To: design team
Subject: kick-off, folding access ramp

Care homes, small delivery firms and families keep asking for a ramp that one person can take out of a car and lay over a step. The users are assisted wheelchairs and loaded sack trucks. We want a folding access ramp for the middle of the market: cost matters, but it must not feel flimsy. Plan for 5,000 a year.

**Use**
- It serves steps of 150 to 200 mm and reaches at least 60 mm onto the landing.
- It carries 205 kg in all, on two or four wheels. One and a half times that must leave no lasting bend.
- It sags no more than 15 mm at mid-span under the full load.
- Chairs measure up to 650 mm over their wheels. An edge at least 25 mm above the running surface keeps them on.
- The edge that a castor meets at the bottom is 5 mm high at most.
- A helper walks behind the chair, so the ramp should stay steady wherever a wheel or foot lands.
- Expect four passes a day for ten years, outdoors, in rain and frost. Tyres must grip when it is wet.

**Carrying and stowing**
- Folded, it fits a space of 1,350 x 420 x 120 mm behind a car's seats.
- It weighs 9 kg at most, as many helpers are not strong.
- Folding takes less than 50 N at the hand.
- A gloved hand needs 40 mm of room wherever the ramp is held for carrying.

Processes and suppliers are open. Please report any target that you can't reach, with the reason, and don't trade strength for it quietly.

# The design

**What the step and the chair ask for**

The full load of 205 kg is 2,010 N. The ramp stands on its two ends, so it is a beam of about 1,220 mm. With the load at mid-span the bending moment is 2,010 x 1.22 / 4 = 613 N·m. A wheelchair puts about 70% on its rear wheels, so one wheel presses with 2,010 x 0.7 / 2 = 704 N.

**Which way to fold**

The 420 mm stowing width settles this. A one-piece panel is at least 650 mm wide. Folding end over end would leave it 650 mm wide and put the hinge where the bending moment peaks. Two loose tracks would stow well, but leave the helper nothing to walk on.

So I lay two long halves side by side and fold them deck to deck about a lengthwise hinge. No beam is cut at mid-span. Open, the ramp is 1,220 x 730 mm.

**Rails as beams, planks across**

Each half has an outer rail with a kerb, an inner rail at the hinge, and a deck between them. The kerb doubles as the tall part of the beam. Two outer rails at 57,700 mm⁴, two inner rails at 19,960 and the hinge spine at 2,100 add up to 157,400 mm⁴. The kerb's top is 32 mm from its rail's neutral axis, so it sees 613,000 x 32 / 157,400 = 125 MPa. At 1.5 times the load that is 187 MPa, against a yield of 240 MPa for 6061-T6. The beams alone sag 7 mm; planks, lips and joints add to that.

Those sums share the load among all the beams. A sack truck's wheel beside the kerb puts its 1,005 N on one outer rail: 1,005 x 1,220 / 4 x 32 / 57,700 = 170 MPa, and 255 MPa at 1.5 times the load, which is past yield.

For the deck I compare a 3 mm plate with ribbed planks. Over the 291 mm between the rails' flat seats, a 150 mm strip of plate under one rear wheel bends about 15 mm. A plank 16 mm deep has about 9,700 mm⁴ and bends about 0.55 mm, at 65 MPa in its feet. Six planks fill each half, and wedge tongues driven into slots make them one panel.

**A hinge that carries load along its whole length**

Interleaved knuckles on one pin would mean notching both inner rails and threading a pin over a metre long. Instead, a separate spine has a 12 mm round bead along each edge, and each bead turns in a C-shaped socket in an inner rail. Both inner rails are then the same piece, turned round.

The sockets' mouths are 10.4 mm wide, so the beads can't pull out sideways. Open, the spine's web lies on the sockets' lower lips and stops the halves from drooping. Folded, the kerbs come together at about 87 degrees a side, before the sockets reach their own stop at 88.5. The bore is 12.8 mm: the 0.8 mm of play absorbs the scatter and bow of two raw extrusions and their anodising.

**Seating on a step**

Each half ends in a thin lip that reaches 76 mm beyond the rails. The upper lip bends down 17 degrees. With a 200 mm rise and 66 mm laid on the landing, it rests on its tip and, unloaded, clears the step's nose by about 3 mm. At 12 degrees it would rest on the nose instead.

Behind each plate is a hollow box between the rails' flanges. Being closed, it resists twist and helps to prop the hinge line from the kerb. The lips pry on the flanges, so the outer rail's flange has a 2 mm root radius and the lip a 6 mm haunch inside its box. A 13 mm groove keeps the lip's ribs off the flanges' ends.

**Seven profiles**

At 5,000 ramps a year the ramp uses some 57 tonnes of aluminium, which pays for seven extrusion dies: two rails, the spine, two planks and two lips. Welded sheet would need fewer tools, but welding softens 6061-T6 beside each joint. Extrusion asks for even walls, so the planks' legs are 1.6 mm under a skin of 2 mm, and the spine's beads are hollow. The lips' bends are in the profile, so nothing is bent after ageing. All seven are anodised, against weather and against galling in the hinge.

The end caps are investment-cast in stainless steel. They close the sockets' ends and keep the halves from sliding off. Caps of glass-filled nylon could break when the folded ramp is dropped from 10 cm on the end of one half. The caps' rivets are stainless too, as aluminium ones would corrode against them.

**Carrying**

One length of webbing hangs under the spine in three slack loops, the middle one for one hand and the outer ones for two. A keel holds it 8 mm below the web, clear of the turning sockets. Folded, turned over and lifted by the strap, the halves hang shut, so no latch is needed.

**Bought parts**

- Twelve 4.8 x 13 stainless tapping screws for the deck.
- Seven M4 x 16 screws with large washers and nuts for the strap.
- Four 4 x 12 stainless blind rivets for the caps.

**Putting it together**

1. Lay down a lower lip, drive on six planks, then the upper lip.
2. Push both rails over the ends, clamp the half square, drill the pilots through the rails' holes and drive six screws. Drilling in place absorbs the scatter in plank widths.
3. Build the second half likewise.
4. Screw the strap to the spine, slide the spine into one half, and slide the other half onto it.
5. Push in and rivet the end caps.

**Check against the brief**

- **Steps of 150 to 200 mm, 60 mm of landing:** met; the lip can be laid 66 mm on. Under load, a sag of 13 mm tilts the ramp's end by about 3 x 13 / 1,220 = 0.032 rad, which takes about 2 of the 3 mm over the nose at a 200 mm rise, so that clearance is to be tested.
- **205 kg:** missed at the outer rails' ends. By calculation the span and the planks stay below yield; the flange roots that the lips pry on yield a little at first. The outer rails' top flanges must be thickened; how far is to be worked out at 1.5 times the load.
- **No lasting bend at 1.5 times:** narrowly missed on four wheels, at the outer rails' ends, and missed on two, there and at mid-span: the flange roots yield, and on four wheels I expect the joints there to bed in by up to 0.3 mm. The span stays below yield only while the beams share the load: a sack truck's wheel beside the kerb takes one outer rail to 255 MPa, so the kerb must also be made stronger. The planks' 2 mm skin stays below yield. At 1.6 mm, a castor would stress it to an estimated 165 x 1.5 = 248 MPa, just past yield. On two wheels, each presses with 1,508 N, and the estimated 148 MPa in a 1.6 mm skin at 704 N would grow to 317 MPa. The 2 mm skin brings that down to 317 x 0.8² = 203 MPa, for 0.65 kg more.
- **Sag of 15 mm:** to be tested; I estimate 11 to 13 mm with the wheels on the decks. With a sack truck's wheel beside a kerb, that outer rail alone sags 7 x 170 / 125 = 9.5 mm, so the total there may pass 15 mm and is to be worked out with the stronger kerb.
- **650 mm chairs:** met, with 720 mm between the kerbs.
- **25 mm edge:** missed on the lips, which have none. The kerb stands 31.5 mm over the deck and 28 mm over its rail's flange, where a wheel along the kerb runs. Its ends are rounded by only 2 mm, which leaves 26 mm over the flange; a 30 mm curve would take the last 11 mm of each rail below 25 mm even over the deck. When the flange thickens, the kerb must rise as much. I ask the buyer whether the lips, resting on landing and ground, may do without.
- **Run-on edge of 5 mm:** met along the lips' straight edges, where castors run, at 2.2 mm; on the lip's slope, the corners' 3 mm rounding adds 3 x tan 22° = 1.2 mm.
- **Steady under any wheel or foot:** narrowly missed at the hinge, where the helper walks. The lips' corners are rounded by only 3 mm, so they bear 12 mm from the hinge axis; all are alike, so one lip serves both halves. Each half's weight of 54 N, about 165 mm further out, holds down 54 x 165 / 12 = 743 N at its hinge, against 491 N from a 100 kg helper astride both and 503 N from a sack truck's wheel. Corners of 35 mm would bear 44 mm from the axis and hold down only 54 x 133 / 44 = 163 N, so a person's weight right on the hinge would tilt the halves by a few degrees, and a narrow tyre by more. All of the helper's 981 N on one socket is more than its own half holds down. The spine shares it with the other half, but 42 mm from that half's corners, which adds only 54 x 165 / 42 = 212 N. That makes 955 N in all, so the halves can still tilt. Corners of 2 mm would hold down 54 x 166 / 11 + 54 x 166 / 41 = 1,034 N, so the lips must have them. Whether the spine shares the load that well, and the corners' strength, are to be tested.
- **Ten years, about 14,600 passes:** missed for want of margin. The outer rails' flange roots are the weak spot, at an estimated 16,800 passes under a sack truck at 205 kg. That is only 15% to spare, too little in fatigue; the thickened flanges must last several times longer on test.
- **Outdoors:** anodised and stainless parts, with open rail ends and seams that drain; to be tested.
- **Wet grip:** ribs run across the direction of travel; to be tested.
- **Stowed size:** met, at about 1,220 x 370 x 102 mm.
- **9 kg:** missed. I aimed for 8.5 kg and reach 11.5: planks 5.1, lips 2.5, rails 3.2, spine 0.5 and small parts 0.2. Saving the difference in the planks takes walls of about 0.9 mm. A castor that stresses the 2 mm skin to an estimated 106 MPa would then cause 106 x (2 / 0.9)² = 523 MPa, well past yield. I ask the buyer whether about 12 kg will do.
- **50 N to fold:** met, at about 27 N: half the weight of a 5.5 kg half.
- **40 mm for the hand:** met; the shortest loop leaves 45 mm round a hand 85 mm wide.
- **5,000 a year:** not shown. Extrusion and casting suit the number, but it means about 20 ramps each working day, and the assembly time, with twelve pilots drilled in place, is to be worked out.
- **Mid-market cost:** not costed; profiles, caps and assembly are to be priced before release. Whether the hinge's 0.8 mm of play feels flimsy is to be tried on a prototype.

Two more weak spots remain. Dropped on the end of one half from 10 cm, the folded ramp jolts its end caps with the other half's 5.5 x 9.81 x 0.1 = 5.4 J. Steel caps bend where nylon ones would break, but I haven't shown that they and their rivets withstand that drop; if they give way, a half can slide off. A full body weight on a heel only 25 mm square may just dent the deck; the skin's stress there is to be worked out before release, and the skin thickened if it yields.

The thicker flanges, the higher and stronger kerbs and the lips' 2 mm corners are not in the model that follows. I won't release it without them, nor before the caps have passed that drop.

design.py (build123d, millimetres) builds the pieces and their assembly, and ends with product, the parts list, where each made piece names the folder of its shop programs. Its other words: bodies: what moves as one, the first standing still; joints: a tree, each at 0 in the pose drawn; holds_by: the pair that keeps a setting, or hand, or load; stops: copies that meet at the end of a range; order: each copy with the way it comes from, and how far; show: about six seconds of the product at work; set: formed after fitting; carries: the load of its use; yearly: how many are made in a year; spec: the ratings, loads, sizes and flows of such a product.

FILE: design.py
"""Folding aluminium access ramp for 205 kg: two planked halves on a full-length double hinge."""
from math import radians, tan

from build123d import *

LENGTH, WIDTH, HEIGHT = 1220, 730, 50

# Rails: each has a channel that takes the ends of planks and lips
RAIL_L, LOW_FLANGE = 1068, 2.5
RAIL_H, INNER_H = 22, 23
TOP_FLANGE, BOX_WALL = 3, 3.2
CHANNEL_H = RAIL_H - TOP_FLANGE - LOW_FLANGE
INNER_FLANGE = INNER_H - LOW_FLANGE - CHANNEL_H
LEAD_IN_L, LEAD_IN_H = 4, 1  # the lower flanges end in a slope that lifts the deck into the channel
EDGE_R, ROOT_R = 0.5, 1
KERB_T, KERB_ROOT_R, KERB_BEAD = 2, 2, 5
KERB_END_R = 2  # keeps the kerb 26 mm over the flange right to its ends
OUTER_W, BOX_W = 22, 9
RELIEF_Z, RELIEF_R = 8, 2  # above this the box wall leans back, to round the root of the flange that the lips pry on
INNER_W, INNER_BACK = 29, 9  # from the hinge axis
BEVEL_W, BEVEL_H = 6, 1.5  # the inner rail's top flange thins toward its edge
OUTER_FOOT_W, INNER_FOOT_W, INNER_WALL = 24, 43, 2.5
GUIDE_W, GUIDE_DEPTH = 2, 0.4  # drill guide along the inner rail

# Hinge: the spine's two beads turn in the sockets of the inner rails
HINGE_Y, HINGE_Z = 15, 16
BEADS = [(-HINGE_Y, 0), (HINGE_Y, 0)]
BEAD_D, BEAD_BORE, SOCKET_D, SPINE_T = 12, 9, 17.8, 2.2
HINGE_PLAY = 0.8  # for the scatter, bow and anodising of two raw extrusions
END_PLAY, CAP_GAP = 2.5, 0.5
KEEL_W, KEEL_H, KEEL_WALL = 10, 8, 1.5  # a slit box under the web holds the strap clear of the sockets
CAP_X = (RAIL_L + END_PLAY) / 2
SPINE_L, SPINE_TOP = 2 * (CAP_X - CAP_GAP), HINGE_Z + SPINE_T
FOLD, HINGE_STOP = 86.8, 88.5  # the kerbs meet at FOLD a side, so a squeeze never levers on the sockets

# Deck: finely ribbed bands between smooth grooves, on a skin over footed legs
DECK_L = WIDTH / 2 - BOX_W - HINGE_Y - INNER_BACK
PLANK_L = DECK_L - 1  # the lips alone set the rails apart
DECK_PLAY = 0.5  # in the channels
DECK_H = CHANNEL_H - DECK_PLAY
RIB_PITCH, RIB_H = 2, 0.25
GROOVE_W, GROOVE_DEPTH, GROOVE_FLANK = 4.5, 0.7, 50
SKIN_TOP = DECK_H - RIB_H
SKIN_T, WALL, FOOT_W = 2, 1.6, 6  # a skin as thin as the legs would yield under a sack truck's wheel at 1.5 times the load
# Wedge tongues are driven home in their slots, so that each deck is one panel without play
TONGUE_L, TONGUE_T, TONGUE_TAPER = 4.5, 2.8, 10
TONGUE_Z = SKIN_TOP - SKIN_T - TONGUE_T / 2
PLANKS, PLANK_PITCH, PLANK_BANDS, PLANK_RIBS = 6, 152, 7, 8
LAND_W, SEAM_GAP = 8, 0.5  # a smooth strip beside each seam; the gap lets the wedge seat
SCREW_LAND_W, SCREW_LAND_T = 10, 5  # metal for the deck screws' thread

# Lips: a thin bent plate on a box that lies between the rails and, by its twist, props the hinge from the kerb
LIP_ROOT = (PLANKS * PLANK_PITCH + SCREW_LAND_W) / 2 + SEAM_GAP
LIP_W = LENGTH / 2 - LIP_ROOT
LIP_FLAT_BANDS, LIP_BENT_BANDS, LIP_RIBS = 4, 2, 9
LIP_BAND_X, LIP_BEND_X, LIP_CORNER_R = 5, 96, 3  # tight corners bear close to the hinge and make it steadier underfoot; 2 mm is needed for a helper on one socket
LIP_ROOT_T, LIP_BEND_T, LIP_TIP_T, LIP_GROOVE_DEPTH = 4.7, 3.8, 2.2, 0.3
LOWER_LIP_ANGLE = 12
UPPER_LIP_ANGLE = 17
LIP_BOX_X, LIP_LAND_X, LIP_WALL, UPPER_HEEL_X = 72, 50, 1.9, -3
LIP_HAUNCH_R = 6  # inside the box, where the plate's root bends the screw land
LIP_RELIEF_X, LIP_RELIEF_W = 70, 13  # a wide groove keeps the ribs off the flanges' ends, whatever the planks add up to

# Deck screws: pan head tapping screws 4.8 x 13. Their pilots are drilled through the rails' holes in the clamped half
DECK_SCREW_D, DECK_SCREW_L, DECK_CLEAR, DECK_PILOT = 4.8, 13, 5.5, 4.2  # the pilot for 5 to 9 mm of aluminium
DECK_HEAD, DECK_TIP = (9.1, 4), (1, 3.8)  # diameter and length
SCREW_X, SCREW_INSET = 517, 7  # inset from the channels' floors
RAIL_HOLES_X = (-SCREW_X, 0, SCREW_X)
DECK_HOLES_Y = (SCREW_INSET - DECK_L / 2, DECK_L / 2 - SCREW_INSET)

# End caps, on blind rivets 4 x 12
CAP_T, CAP_LOBE_D, CAP_NECK_H, CAP_NECK_TOP = 4.5, 16, 8, 5
CAP_TONGUE_L, CAP_TONGUE_W, CAP_TONGUE_T = 31, 11, 4.4
PEG_D, PEG_L, PEG_RIB, PEG_LEAD_IN = BEAD_BORE - 0.4, 18, 4, 2  # cross pegs in the beads brace the lobes
CAP_HOLES_X, CAP_HOLE = (-9, -25), 4.3  # from the plate's inner face
RIVET_D, RIVET_HOLE, RIVET_HEAD_D, RIVET_RIM, RIVET_CROWN = 4, 4.1, 8.4, 0.6, 1.7
RIVET_BULB_D, RIVET_BULB_H, MANDREL_D = 5.8, 5.5, 2.45
RIVET_HOLES_X = [end * (CAP_X + x) for end in (-1, 1) for x in CAP_HOLES_X]
DRAFT, SOFT_R = 1, 1  # on the casting

# Carrying strap of 20 mm polyester webbing under the keel, on pan head screws M4 x 16, large washers and nuts
STRAP_SCREW_D, STRAP_SCREW_L, STRAP_CLEAR = 4, 16, 4.5
STRAP_HEAD, STRAP_TIP = (8, 3.1), (3.1, 0.5)  # diameter and length
WASHER_D, WASHER_HOLE, WASHER_T, NUT_AF, NUT_H = 12, 4.3, 1, 7, 3.2
STRAP_HOLES_X = (-280, -264, -133, -117, 77, 93, 260)
STRAP_W, STRAP_T, STRAP_TAIL = 20, 1, 20
# Its three slack loops lie tucked up over the floor; lifted, they leave 45 to 65 mm for the hand
LOOPS_X = list(zip(STRAP_HOLES_X[1::2], STRAP_HOLES_X[2::2]))
TUCK_X, TUCK_L, TUCK_R = 10, 11, 1.5  # from the screw; the overlap; the folds' middle radius
STRAP_Z = HINGE_Z - KEEL_H - STRAP_T

# Places of the decks
SIDES = (-1, 1)  # near half, far half
DECK_Y = HINGE_Y + INNER_BACK + DECK_L / 2
SEAMS_X = [SEAM_GAP - LIP_ROOT + n * PLANK_PITCH for n in range(PLANKS)]
MIDDLE_SEAM_X = SEAMS_X[PLANKS // 2]

TURNED, FLIPPED = Rot(0, 0, 180), Rot(180, 0, 0)
CORNER = (Align.MIN, Align.MIN)
ON_BASE = (Align.CENTER, Align.MIN)


def low_flange(start, end):
    """Section of a channel's lower flange with its lead-in."""
    with BuildSketch() as section:
        Polygon((start, 0), (end, 0), (end, LOW_FLANGE - LEAD_IN_H), (end - LEAD_IN_L, LOW_FLANGE), (start, LOW_FLANGE), align=None)
        fillet(section.vertices().group_by(Axis.X)[-1], EDGE_R)
    return section.sketch


def make_outer_rail():
    """Origin under the kerb's outer face; the channel opens toward +y."""
    wall, roof = BOX_W - BOX_WALL, RAIL_H - TOP_FLANGE
    with BuildSketch() as void:
        Polygon((KERB_T, LOW_FLANGE), (wall, LOW_FLANGE), (wall, RELIEF_Z), (wall - RELIEF_R, roof), (KERB_T, roof), align=None)
        fillet(void.vertices(), EDGE_R)
    with BuildPart() as rail:
        with BuildSketch(Plane.YZ) as section:
            Rectangle(KERB_T, HEIGHT, align=CORNER)
            Rectangle(OUTER_W, RAIL_H, align=CORNER)
            with Locations((0, HEIGHT - KERB_BEAD)):
                Rectangle(KERB_BEAD, KERB_BEAD, align=CORNER)
            add(void.sketch, mode=Mode.SUBTRACT)
            Polygon((BOX_W, 0), (OUTER_W, 0), (OUTER_W, roof), (BOX_W - RELIEF_R, roof), (BOX_W, RELIEF_Z), align=None, mode=Mode.SUBTRACT)
            fillet(section.vertices().sort_by_distance((BOX_W - RELIEF_R, roof))[0], RELIEF_R)
            fillet(section.vertices().sort_by_distance((KERB_T, RAIL_H))[0], KERB_ROOT_R)
            fillet(section.vertices().group_by(Axis.Y)[-1] + section.vertices().sort_by_distance((OUTER_W, RAIL_H))[:1], ROOT_R)
            fillet([v for v in section.vertices() if v.Y == HEIGHT - KERB_BEAD or round(v.X) in (0, OUTER_W) and round(v.Y) <= roof], EDGE_R)
            add(low_flange(BOX_W, OUTER_FOOT_W))
        extrude(amount=RAIL_L / 2, both=True)
        with BuildSketch(Plane.XZ) as side:
            Rectangle(RAIL_L, HEIGHT, align=ON_BASE)
            fillet(side.vertices().group_by(Axis.Y)[-1], KERB_END_R)
        extrude(amount=-OUTER_FOOT_W, mode=Mode.INTERSECT)
        with Locations([(x, BOX_W + SCREW_INSET, RAIL_H) for x in RAIL_HOLES_X]):
            Hole(DECK_CLEAR / 2, TOP_FLANGE)
    return rail.part


def make_inner_rail():
    """Origin under the hinge axis; the channel opens toward +y."""
    back = INNER_BACK - INNER_WALL
    with BuildPart() as rail:
        with BuildSketch(Plane.YZ) as section:
            Polygon((back, 0), (INNER_W, 0), (INNER_W, INNER_H - BEVEL_H), (INNER_W - BEVEL_W, INNER_H), (back, INNER_H), align=None)
            fillet([section.vertices().sort_by_distance(corner)[0] for corner in ((back, 0), (INNER_W, INNER_H - BEVEL_H))], ROOT_R)
            with Locations((INNER_BACK, 0)):
                Rectangle(INNER_W, RAIL_H - TOP_FLANGE, align=CORNER, mode=Mode.SUBTRACT)
            with Locations((0, HINGE_Z)):
                Rectangle(back, INNER_H - HINGE_Z, align=CORNER)
                Circle(SOCKET_D / 2)
            fillet([v for v in section.vertices() if 0 < v.X < INNER_BACK and v.Y > LOW_FLANGE], ROOT_R)
            with Locations((0, HINGE_Z)):
                Circle((BEAD_D + HINGE_PLAY) / 2, mode=Mode.SUBTRACT)
                # The socket's lower lip meets the spine when open, its upper lip at HINGE_STOP
                Rectangle(SOCKET_D, SOCKET_D, align=(Align.MAX, Align.MIN), mode=Mode.SUBTRACT)
                Rectangle(SOCKET_D, 2 * SPINE_T, rotation=-HINGE_STOP, align=(Align.MAX, Align.CENTER), mode=Mode.SUBTRACT)
            mouth = section.vertices().sort_by(Axis.X)[:4].sort_by_distance((0, HINGE_Z))
            fillet(mouth[2:] + [v for v in section.vertices() if v.X >= INNER_W and v.Y <= RAIL_H - TOP_FLANGE], EDGE_R)
            add(low_flange(INNER_BACK, INNER_FOOT_W))
            with Locations((INNER_BACK + SCREW_INSET, INNER_H)):
                Polygon((-GUIDE_W / 2, 0), (0, -GUIDE_DEPTH), (GUIDE_W / 2, 0), align=None, mode=Mode.SUBTRACT)
        extrude(amount=RAIL_L / 2, both=True)
        with Locations([(x, INNER_BACK + SCREW_INSET, INNER_H) for x in RAIL_HOLES_X]):
            Hole(DECK_CLEAR / 2, INNER_FLANGE)
    return rail.part


def make_spine():
    """Origin midway between the hinge axes, on the web's underside."""
    with BuildPart() as spine:
        with BuildSketch(Plane.YZ) as section:
            Rectangle(2 * HINGE_Y, SPINE_T, align=ON_BASE)
            with Locations(BEADS):
                Circle(BEAD_D / 2)
                Circle(BEAD_BORE / 2, mode=Mode.SUBTRACT)
            with Locations((0, -KEEL_H)):
                Rectangle(KEEL_W, KEEL_H, align=ON_BASE)
                Rectangle(STRAP_CLEAR, KEEL_H, align=ON_BASE, mode=Mode.SUBTRACT)
            Rectangle(KEEL_W - 2 * KEEL_WALL, KEEL_H - KEEL_WALL, align=(Align.CENTER, Align.MAX), mode=Mode.SUBTRACT)
            fillet(section.vertices().group_by(Axis.Y)[0], EDGE_R)
        extrude(amount=SPINE_L / 2, both=True)
        with Locations([(x, 0) for x in STRAP_HOLES_X]):
            Hole(STRAP_CLEAR / 2)
        with Locations([(x, 0) for x in RIVET_HOLES_X]):
            Hole(RIVET_HOLE / 2)
    return spine.part


def band_pitch(ribs):
    return ribs * RIB_PITCH + GROOVE_W


def rib_bands(bands, ribs):
    """Section of a row of ribbed bands that stands on y = 0 and starts at x = 0."""
    with BuildSketch() as section:
        with Locations([(band * band_pitch(ribs) + rib * RIB_PITCH, 0) for band in range(bands) for rib in range(ribs)]):
            Polygon((0, 0), (RIB_PITCH, 0), (RIB_PITCH / 2, RIB_H), align=None)
    return section.sketch


def grooves(count, ribs, width=GROOVE_W, depth=GROOVE_DEPTH):
    """Section of the grooves between such bands, hanging from y = 0, the first centred on x = 0."""
    with BuildSketch() as section:
        with Locations([(n * band_pitch(ribs), 0) for n in range(count)]):
            Trapezoid(width, depth, GROOVE_FLANK, rotation=180, align=ON_BASE)
    return section.sketch


def leg():
    """Section of a stiffening leg with its foot"""
    with BuildSketch() as section:
        RectangleRounded(FOOT_W, WALL, EDGE_R, align=ON_BASE)
        Rectangle(WALL, SKIN_TOP - SKIN_T, align=ON_BASE)
        with Locations((0, SKIN_TOP - SKIN_T)):
            Rectangle(2 * WALL, EDGE_R, align=ON_BASE)  # lies in the skin
        fillet(section.vertices().filter_by_position(Axis.X, -WALL / 2, WALL / 2), EDGE_R)
    return section.sketch


def wedge(length):
    """Section of a tongue that points to -x from x = 0"""
    with BuildSketch() as section:
        with Locations((0, TONGUE_Z)):
            Trapezoid(TONGUE_T, length, 90 - TONGUE_TAPER, rotation=90, align=ON_BASE)
        fillet(section.vertices().group_by(Axis.X)[0], EDGE_R)
    return section.sketch


def tongue_edge():
    """Section of the smooth strip and the tongue at a seam on x = 0."""
    with BuildSketch() as section:
        with Locations((0, DECK_H)):
            Rectangle(LAND_W, RIB_H + SKIN_T, align=(Align.MIN, Align.MAX))
        chamfer(section.vertices().sort_by_distance((0, DECK_H))[0], GROOVE_DEPTH)
        add(wedge(TONGUE_L))
    return section.sketch


def slot_edge():
    """Section of the slot for a tongue at a seam on x = 0; it opens toward +x"""
    with BuildSketch() as section:
        with Locations((0, SKIN_TOP)):
            Rectangle(TONGUE_L + WALL, SKIN_T + TONGUE_T + WALL, align=(Align.MAX, Align.MAX))
        fillet(section.vertices().group_by(Axis.Y)[0], EDGE_R)
        with Locations((SEAM_GAP, 0)):
            add(wedge(TONGUE_L + SEAM_GAP), mode=Mode.SUBTRACT)
    return section.sketch


def make_plank():
    """Origin on the seam at the tongue, level with the feet."""
    groove_x = LAND_W + GROOVE_W / 2
    with BuildPart() as plank:
        with BuildSketch(Plane.XZ):
            with Locations((GROOVE_DEPTH, SKIN_TOP - SKIN_T)):
                Rectangle(PLANK_PITCH - SEAM_GAP - GROOVE_DEPTH, SKIN_T, align=CORNER)
            with Locations((LAND_W + GROOVE_W, SKIN_TOP)):
                add(rib_bands(PLANK_BANDS, PLANK_RIBS))
            with Locations((groove_x, SKIN_TOP - SKIN_T)):  # the skin dips under each groove and keeps its wall
                add(grooves(PLANK_BANDS, PLANK_RIBS, GROOVE_W + SKIN_T))
            with Locations((groove_x, SKIN_TOP)):
                add(grooves(PLANK_BANDS, PLANK_RIBS), mode=Mode.SUBTRACT)
            with Locations((WALL / 2, 0), *[(groove_x + (n + 0.5) * band_pitch(PLANK_RIBS), 0) for n in range(1, PLANK_BANDS, 2)]):
                add(leg())
            with Locations((0, TONGUE_Z)):  # room for the neighbour's jaw
                Rectangle(TONGUE_L, DECK_H, align=(Align.MAX, Align.MIN), mode=Mode.SUBTRACT)
            add(tongue_edge())
            with Locations((PLANK_PITCH - SEAM_GAP, 0)):
                add(slot_edge())
        extrude(amount=PLANK_L / 2, both=True)
    return plank.part


def make_middle_plank():
    """The plank that takes the rails' middle screws, in a thicker land."""
    with BuildPart() as plank:
        add(make_plank())
        with BuildSketch(Plane.XZ):
            with Locations((0, DECK_H - SCREW_LAND_T)):
                Rectangle(SCREW_LAND_W, SCREW_LAND_T - WALL, align=CORNER)
        extrude(amount=PLANK_L / 2, both=True)
        with Locations([(SCREW_LAND_W / 2, y, DECK_H) for y in DECK_HOLES_Y]):
            Hole(DECK_PILOT / 2, SCREW_LAND_T)
    return plank.part


def lip(edge, heel_x, angle):
    """A lip that points to +x and bends down by angle; its box begins at heel_x, beside the given seam edge."""
    tip_top = SKIN_TOP - (LIP_W - LIP_BEND_X) * tan(radians(angle))
    roof, land = SKIN_TOP - LIP_WALL - LIP_GROOVE_DEPTH, DECK_H - SCREW_LAND_T
    with BuildSketch() as void:
        Polygon((heel_x + LIP_WALL, LIP_WALL), (LIP_BOX_X - LIP_WALL, LIP_WALL), (LIP_BOX_X - LIP_ROOT_T, land), (LIP_LAND_X, land),
                (LIP_LAND_X - SCREW_LAND_T, roof), (heel_x + LIP_WALL, roof), align=None)
        fillet(void.vertices().sort_by_distance((LIP_BOX_X, land))[1:], ROOT_R)
        fillet(void.vertices().sort_by_distance((LIP_BOX_X, land))[0], LIP_HAUNCH_R)
    with BuildPart() as body:
        with BuildSketch(Plane.XZ) as section:
            Polygon((heel_x, 0), (LIP_BOX_X, 0), (LIP_BOX_X, SKIN_TOP - LIP_ROOT_T), (LIP_BEND_X, SKIN_TOP - LIP_BEND_T),
                    (LIP_W, tip_top - LIP_TIP_T), (LIP_W, tip_top), (LIP_BEND_X, SKIN_TOP), (heel_x, SKIN_TOP), align=None)
            fillet(section.vertices().group_by(Axis.X)[-1] + [v for v in section.vertices() if v.Y == 0], EDGE_R)
            fillet(section.vertices().sort_by_distance((LIP_BOX_X, SKIN_TOP - LIP_ROOT_T))[0], 2 * ROOT_R)
            add(void.sketch, mode=Mode.SUBTRACT)
            for bands, start in ((LIP_FLAT_BANDS, Pos(0, SKIN_TOP)), (LIP_BENT_BANDS, Location((LIP_BEND_X, SKIN_TOP), -angle))):
                with Locations(start * Pos(LIP_BAND_X, 0)):
                    add(rib_bands(bands, LIP_RIBS))
                    with Locations((band_pitch(LIP_RIBS) - GROOVE_W / 2, 0)):
                        add(grooves(bands, LIP_RIBS, depth=LIP_GROOVE_DEPTH), mode=Mode.SUBTRACT)
            with Locations((LIP_RELIEF_X, DECK_H)):
                add(grooves(1, LIP_RIBS, LIP_RELIEF_W, RIB_H + LIP_GROOVE_DEPTH), mode=Mode.SUBTRACT)
            add(edge)
        extrude(amount=DECK_L / 2, both=True)
        with BuildSketch():
            RectangleRounded(2 * LIP_W, DECK_L, LIP_CORNER_R)
        extrude(amount=DECK_H, both=True, mode=Mode.INTERSECT)
        with Locations([(SCREW_X - LIP_ROOT, y, DECK_H) for y in DECK_HOLES_Y]):
            Hole(DECK_PILOT / 2, SCREW_LAND_T)
    return body.part


def make_lower_lip():
    """The run-on lip; its slot takes the first plank's tongue."""
    return lip(slot_edge().mirror(Plane.YZ), TONGUE_L, LOWER_LIP_ANGLE)


def make_upper_lip():
    """The landing lip; its tongue goes into the last plank's slot."""
    with BuildSketch() as edge, Locations((-SCREW_LAND_W - SEAM_GAP, 0)):
        add(tongue_edge())
        with Locations((LAND_W / 2, TONGUE_Z)):
            Rectangle(LAND_W, TONGUE_T)
    return lip(edge.sketch, UPPER_HEEL_X, UPPER_LIP_ANGLE)

def make_end_cap():
    """Origin on the plate's inner face, midway between the hinge axes; tongue and pegs point to -x."""
    with BuildPart() as pegs:
        with BuildSketch(Plane.YZ.offset(CAP_T / 2)), Locations(BEADS):
            Circle(PEG_D / 2)
        extrude(amount=-PEG_L - CAP_T / 2)
        chamfer(pegs.edges().group_by(Axis.X)[0], PEG_LEAD_IN)
        with BuildSketch(Plane.YZ), Locations(BEADS):
            Rectangle(BEAD_D, PEG_RIB)
            Rectangle(PEG_RIB, BEAD_D)
        extrude(amount=CAP_TONGUE_L, both=True, mode=Mode.INTERSECT)
    with BuildPart() as cap:
        with BuildSketch(Plane.YZ) as plate:
            with Locations(BEADS):
                Circle(CAP_LOBE_D / 2)
            with Locations((0, CAP_NECK_TOP)):
                Rectangle(2 * HINGE_Y, CAP_NECK_H, align=(Align.CENTER, Align.MAX))
            fillet(plate.vertices().filter_by_position(Axis.X, -HINGE_Y, HINGE_Y), SOFT_R)
        extrude(amount=CAP_T)
        with BuildSketch():  # draft both ways from the parting line
            Rectangle(CAP_T, 2 * (HINGE_Y + CAP_LOBE_D), align=(Align.MIN, Align.CENTER))
        extrude(amount=CAP_LOBE_D, both=True, taper=DRAFT, mode=Mode.INTERSECT)
        with BuildSketch(Plane.XY.offset(SPINE_T)) as tongue:
            with Locations((CAP_T - SPINE_T * tan(radians(DRAFT)), 0)):
                Rectangle(CAP_TONGUE_L + CAP_T, CAP_TONGUE_W, align=(Align.MAX, Align.CENTER))
            fillet(tongue.vertices().group_by(Axis.X)[0], CAP_TONGUE_W / 2 - EDGE_R)
        extrude(amount=CAP_TONGUE_T, taper=DRAFT)
        fillet(cap.faces().filter_by(Plane.XY).sort_by(Axis.Z)[-1].edges(), SOFT_R)
        add(pegs.part)
        with Locations([(x, 0) for x in CAP_HOLES_X]):
            Hole(CAP_HOLE / 2)
    return cap.part


def strap_folds():
    """Along the strap, the x of each fold, and whether it leads down (-1) or up (1)."""
    return [fold for start, end in LOOPS_X for fold in
            ((start + TUCK_X + TUCK_L, -1), (start + TUCK_X, -1), (end - TUCK_X, 1), (end - TUCK_X - TUCK_L, 1))]

def make_strap():
    """Webbing with a middle loop for one hand and outer loops for two; origin on its underside at the screws"""
    start, end = STRAP_HOLES_X[0] - STRAP_TAIL, STRAP_HOLES_X[-1] + STRAP_TAIL
    with BuildPart() as strap:
        with BuildLine(Plane.XZ) as path:
            x, z = start, STRAP_T / 2
            for fold_x, way in strap_folds():
                run = Line((x, z), (fold_x, z))
                x, z = fold_x, z + way * 2 * TUCK_R
                TangentArc(run @ 1, (x, z), tangent=run % 1)
            Line((x, z), (end, z))
        with BuildSketch(Plane.YZ.offset(start)):
            Rectangle(STRAP_W, STRAP_T, align=ON_BASE)
        sweep(path=path.line)
        with Locations([(x, 0) for x in STRAP_HOLES_X]):
            Hole(STRAP_CLEAR / 2)
    return strap.part


def pan_screw(d, length, head_d, head_h, tip_d, tip_l):
    """Pan head screw with a cross recess."""
    with BuildPart() as screw:
        with BuildSketch(Plane.XZ) as section:
            Polygon((0, -length), (tip_d / 2, -length), (d / 2, tip_l - length), (d / 2, 0), (head_d / 2, 0),
                    (head_d / 2, head_h), (0, head_h), align=None)
            fillet(section.vertices().group_by(Axis.Y)[-1].sort_by(Axis.X)[-1], 0.55 * d)
        revolve(axis=Axis.Z)
        with BuildSketch(Plane.XY.offset(head_h)):
            Rectangle(d, 0.2 * d)
            Rectangle(0.2 * d, d)
        extrude(amount=-d / 2, mode=Mode.SUBTRACT)
    return screw.part


def make_deck_screw():
    return pan_screw(DECK_SCREW_D, DECK_SCREW_L, *DECK_HEAD, *DECK_TIP)


def make_strap_screw():
    return pan_screw(STRAP_SCREW_D, STRAP_SCREW_L, *STRAP_HEAD, *STRAP_TIP)


def make_strap_washer():
    with BuildPart() as washer:
        with BuildSketch():
            Circle(WASHER_D / 2)
        extrude(amount=WASHER_T)
        Hole(WASHER_HOLE / 2)
    return washer.part


def make_strap_nut():
    with BuildPart() as nut:
        with BuildSketch():
            RegularPolygon(NUT_AF / 2, 6, major_radius=False)
        extrude(amount=NUT_H)
        Hole(STRAP_SCREW_D / 2)
    return nut.part


def make_cap_rivet():
    """Dome-head blind rivet as set through cap and spine, with the stub of its mandrel."""
    stub, back = MANDREL_D / 2, -CAP_TONGUE_T - SPINE_T
    rim, tail = (RIVET_HEAD_D / 2, RIVET_RIM), (0, back - RIVET_BULB_H)
    with BuildPart() as rivet:
        with BuildSketch(Plane.XZ):
            with BuildLine():
                Polyline(rim, (RIVET_HEAD_D / 2, 0), (RIVET_D / 2, 0), (RIVET_D / 2, back))
                ThreePointArc((RIVET_D / 2, back), (RIVET_BULB_D / 2, back - RIVET_BULB_H / 2), (stub, tail[1]))
                Polyline((stub, tail[1]), tail, (0, RIVET_RIM), (stub, RIVET_RIM), (stub, RIVET_CROWN))
                TangentArc((stub, RIVET_CROWN), rim, tangent=(1, -0.1))
            make_face()
        revolve(axis=Axis.Z)
    return rivet.part


if __name__ == "__main__":
    outer_rail, inner_rail, lower_lip, upper_lip = make_outer_rail(), make_inner_rail(), make_lower_lip(), make_upper_lip()
    plank, middle_plank, end_cap, rivet = make_plank(), make_middle_plank(), make_end_cap(), make_cap_rivet()
    deck_screw, strap_screw, washer, nut = make_deck_screw(), make_strap_screw(), make_strap_washer(), make_strap_nut()
    assembly = Compound(children=[
        Pos(0, -WIDTH / 2, 0) * outer_rail,  # Outer rail-1
        Pos(0, WIDTH / 2, 0) * TURNED * outer_rail,  # Outer rail-2
        Pos(0, -HINGE_Y, 0) * TURNED * inner_rail,  # Inner rail-1
        Pos(0, HINGE_Y, 0) * inner_rail,  # Inner rail-2
        *[Pos(-LIP_ROOT, s * DECK_Y, LOW_FLANGE) * TURNED * lower_lip for s in SIDES],  # Lower lip
        *[Pos(x, s * DECK_Y, LOW_FLANGE) * plank for s in SIDES for x in SEAMS_X if x != MIDDLE_SEAM_X],  # Plank
        *[Pos(MIDDLE_SEAM_X, s * DECK_Y, LOW_FLANGE) * middle_plank for s in SIDES],  # Middle plank
        *[Pos(LIP_ROOT, s * DECK_Y, LOW_FLANGE) * upper_lip for s in SIDES],  # Upper lip
        *[Pos(x, s * (DECK_Y + y), z) * deck_screw for s in SIDES for y, z in zip(DECK_HOLES_Y, (INNER_H, RAIL_H)) for x in RAIL_HOLES_X],  # Deck screw
        Pos(0, 0, HINGE_Z) * make_spine(),  # Spine-1
        Pos(-CAP_X, 0, HINGE_Z) * TURNED * end_cap,  # End cap-1
        Pos(CAP_X, 0, HINGE_Z) * end_cap,  # End cap-2
        *[Pos(x, 0, SPINE_TOP + CAP_TONGUE_T) * rivet for x in RIVET_HOLES_X],  # Cap rivet
        Pos(0, 0, STRAP_Z) * make_strap(),  # Strap-1
        *[Pos(x, 0, SPINE_TOP) * strap_screw for x in STRAP_HOLES_X],  # Strap screw
        *[Pos(x, 0, STRAP_Z) * FLIPPED * washer for x in STRAP_HOLES_X],  # Strap washer
        *[Pos(x, 0, STRAP_Z - WASHER_T) * FLIPPED * nut for x in STRAP_HOLES_X],  # Strap nut, thread lock
    ])


def copies(name, count, batch=1):
    """The names of the first, second, ... batch of so many copies."""
    return [f"{name}-{(batch - 1) * count + n + 1}" for n in range(count)]


def deck(half):
    """Lips and planks of half 1 or 2, from the lower end to the upper."""
    planks = copies("Plank", PLANKS - 1, half)
    planks.insert(PLANKS // 2, f"Middle plank-{half}")
    return [f"Lower lip-{half}", *planks, f"Upper lip-{half}"]


def half_steps(half):
    side = SIDES[half - 1]
    first, *rest = deck(half)
    return [{"put": [first]},
            *[{"put": [name], "from": [1, 0, 0], "travel": 30} for name in rest],
            {"put": [f"Outer rail-{half}"], "from": [0, side, 0], "travel": 40},
            {"put": [f"Inner rail-{half}"], "from": [0, -side, 0], "travel": 40},
            {"put": copies("Deck screw", 6, half), "from": [0, 0, 1], "travel": 50}]


NEAR_STEPS, FAR_STEPS = half_steps(1), half_steps(2)
SPINE_STEPS = [
    {"put": ["Spine-1"]},
    {"put": copies("Strap screw", len(STRAP_HOLES_X)), "from": [0, 0, 1], "travel": 30},
    {"put": ["Strap-1"], "from": [0, 0, -1], "travel": 20},
    *[{"put": copies(name, len(STRAP_HOLES_X)), "from": [0, 0, -1], "travel": 20} for name in ("Strap washer", "Strap nut, thread lock")]]
CAP_STEPS = [
    {"put": ["End cap-1"], "from": [-1, 0, 0], "travel": 120},
    {"put": ["End cap-2"], "from": [1, 0, 0], "travel": 120},
    {"put": copies("Cap rivet", 4), "from": [0, 0, 1], "travel": 30}]
EXTRUDED = {"material": "aluminium 6061-T6", "finish": "anodised aluminium"}
STAINLESS = {"material": "stainless steel 304", "finish": "stainless steel"}

product = {
    "name": "Folding aluminium access ramp",
    "yearly": 5000,
    "pieces": {
        "Outer rail": {"folder": "outer_rail", **EXTRUDED},
        "Inner rail": {"folder": "inner_rail", **EXTRUDED},
        "Spine": {"folder": "spine", **EXTRUDED},
        "Plank": {"folder": "plank", **EXTRUDED},
        "Middle plank": {"folder": "middle_plank", **EXTRUDED},
        "Lower lip": {"folder": "lower_lip", **EXTRUDED},
        "Upper lip": {"folder": "upper_lip", **EXTRUDED},
        "End cap": {"folder": "end_cap", **STAINLESS},
        "Strap": {"folder": "strap", "material": "fabric", "finish": "black fabric"},
        "Deck screw": {"bought": "TAPPING 4.8x13", **STAINLESS},
        "Strap screw": {"bought": "ISO7045 M4x16", **STAINLESS},
        "Strap washer": {"bought": "large washer ISO7093 M4, 12 x 1, stainless", "grams": 0.8, **STAINLESS},
        "Strap nut, thread lock": {"bought": "ISO4032 M4", **STAINLESS},
        "Cap rivet": {"bought": "blind rivet 4 x 12, dome, stainless, grip 6.5 to 8.5", "grams": 2, "set": True, **STAINLESS},
    },
    "bodies": {body: [name for step in steps for name in step["put"]] for body, steps in
               (("near half", NEAR_STEPS), ("spine", SPINE_STEPS + CAP_STEPS), ("far half", FAR_STEPS))},
    # Each range is that of one hinge alone; turned together, they end at FOLD each, where the kerbs meet
    "joints": [
        {"name": "near hinge", "type": "hinge", "on": "near half", "moves": "spine", "at": [0, -HINGE_Y, HINGE_Z],
         "axis": [1, 0, 0], "range": [0, HINGE_STOP], "holds_by": "hand"},
        {"name": "far hinge", "type": "hinge", "on": "spine", "moves": "far half", "at": [0, HINGE_Y, HINGE_Z],
         "axis": [1, 0, 0], "range": [0, HINGE_STOP], "holds_by": "hand"}],
    "stops": [{"joint": joint, "at": angle, "between": ["Spine-1", rail]}
              for joint, rail in (("near hinge", "Inner rail-1"), ("far hinge", "Inner rail-2")) for angle in (0, HINGE_STOP)],
    "order": [*NEAR_STEPS,
              {"group": "spine", "steps": SPINE_STEPS}, {"put": ["@spine"], "from": [1, 0, 0], "travel": LENGTH},
              {"group": "far half", "steps": FAR_STEPS}, {"put": ["@far half"], "from": [1, 0, 0], "travel": LENGTH},
              *CAP_STEPS],
    "show": [{"move": {"far hinge": FOLD}, "seconds": 1.5}, {"move": {"near hinge": FOLD}, "seconds": 1.5},
             {"move": {"near hinge": 0}, "seconds": 1.5}, {"move": {"far hinge": 0}, "seconds": 1.5}],
    "carries": [{"on": ["Plank-2", "Plank-4", "Plank-7", "Plank-9"], "newtons": 2010}],
    "spec": {"size": [LENGTH, WIDTH, HEIGHT], "grams": 11500, "use": "outdoor"},
}
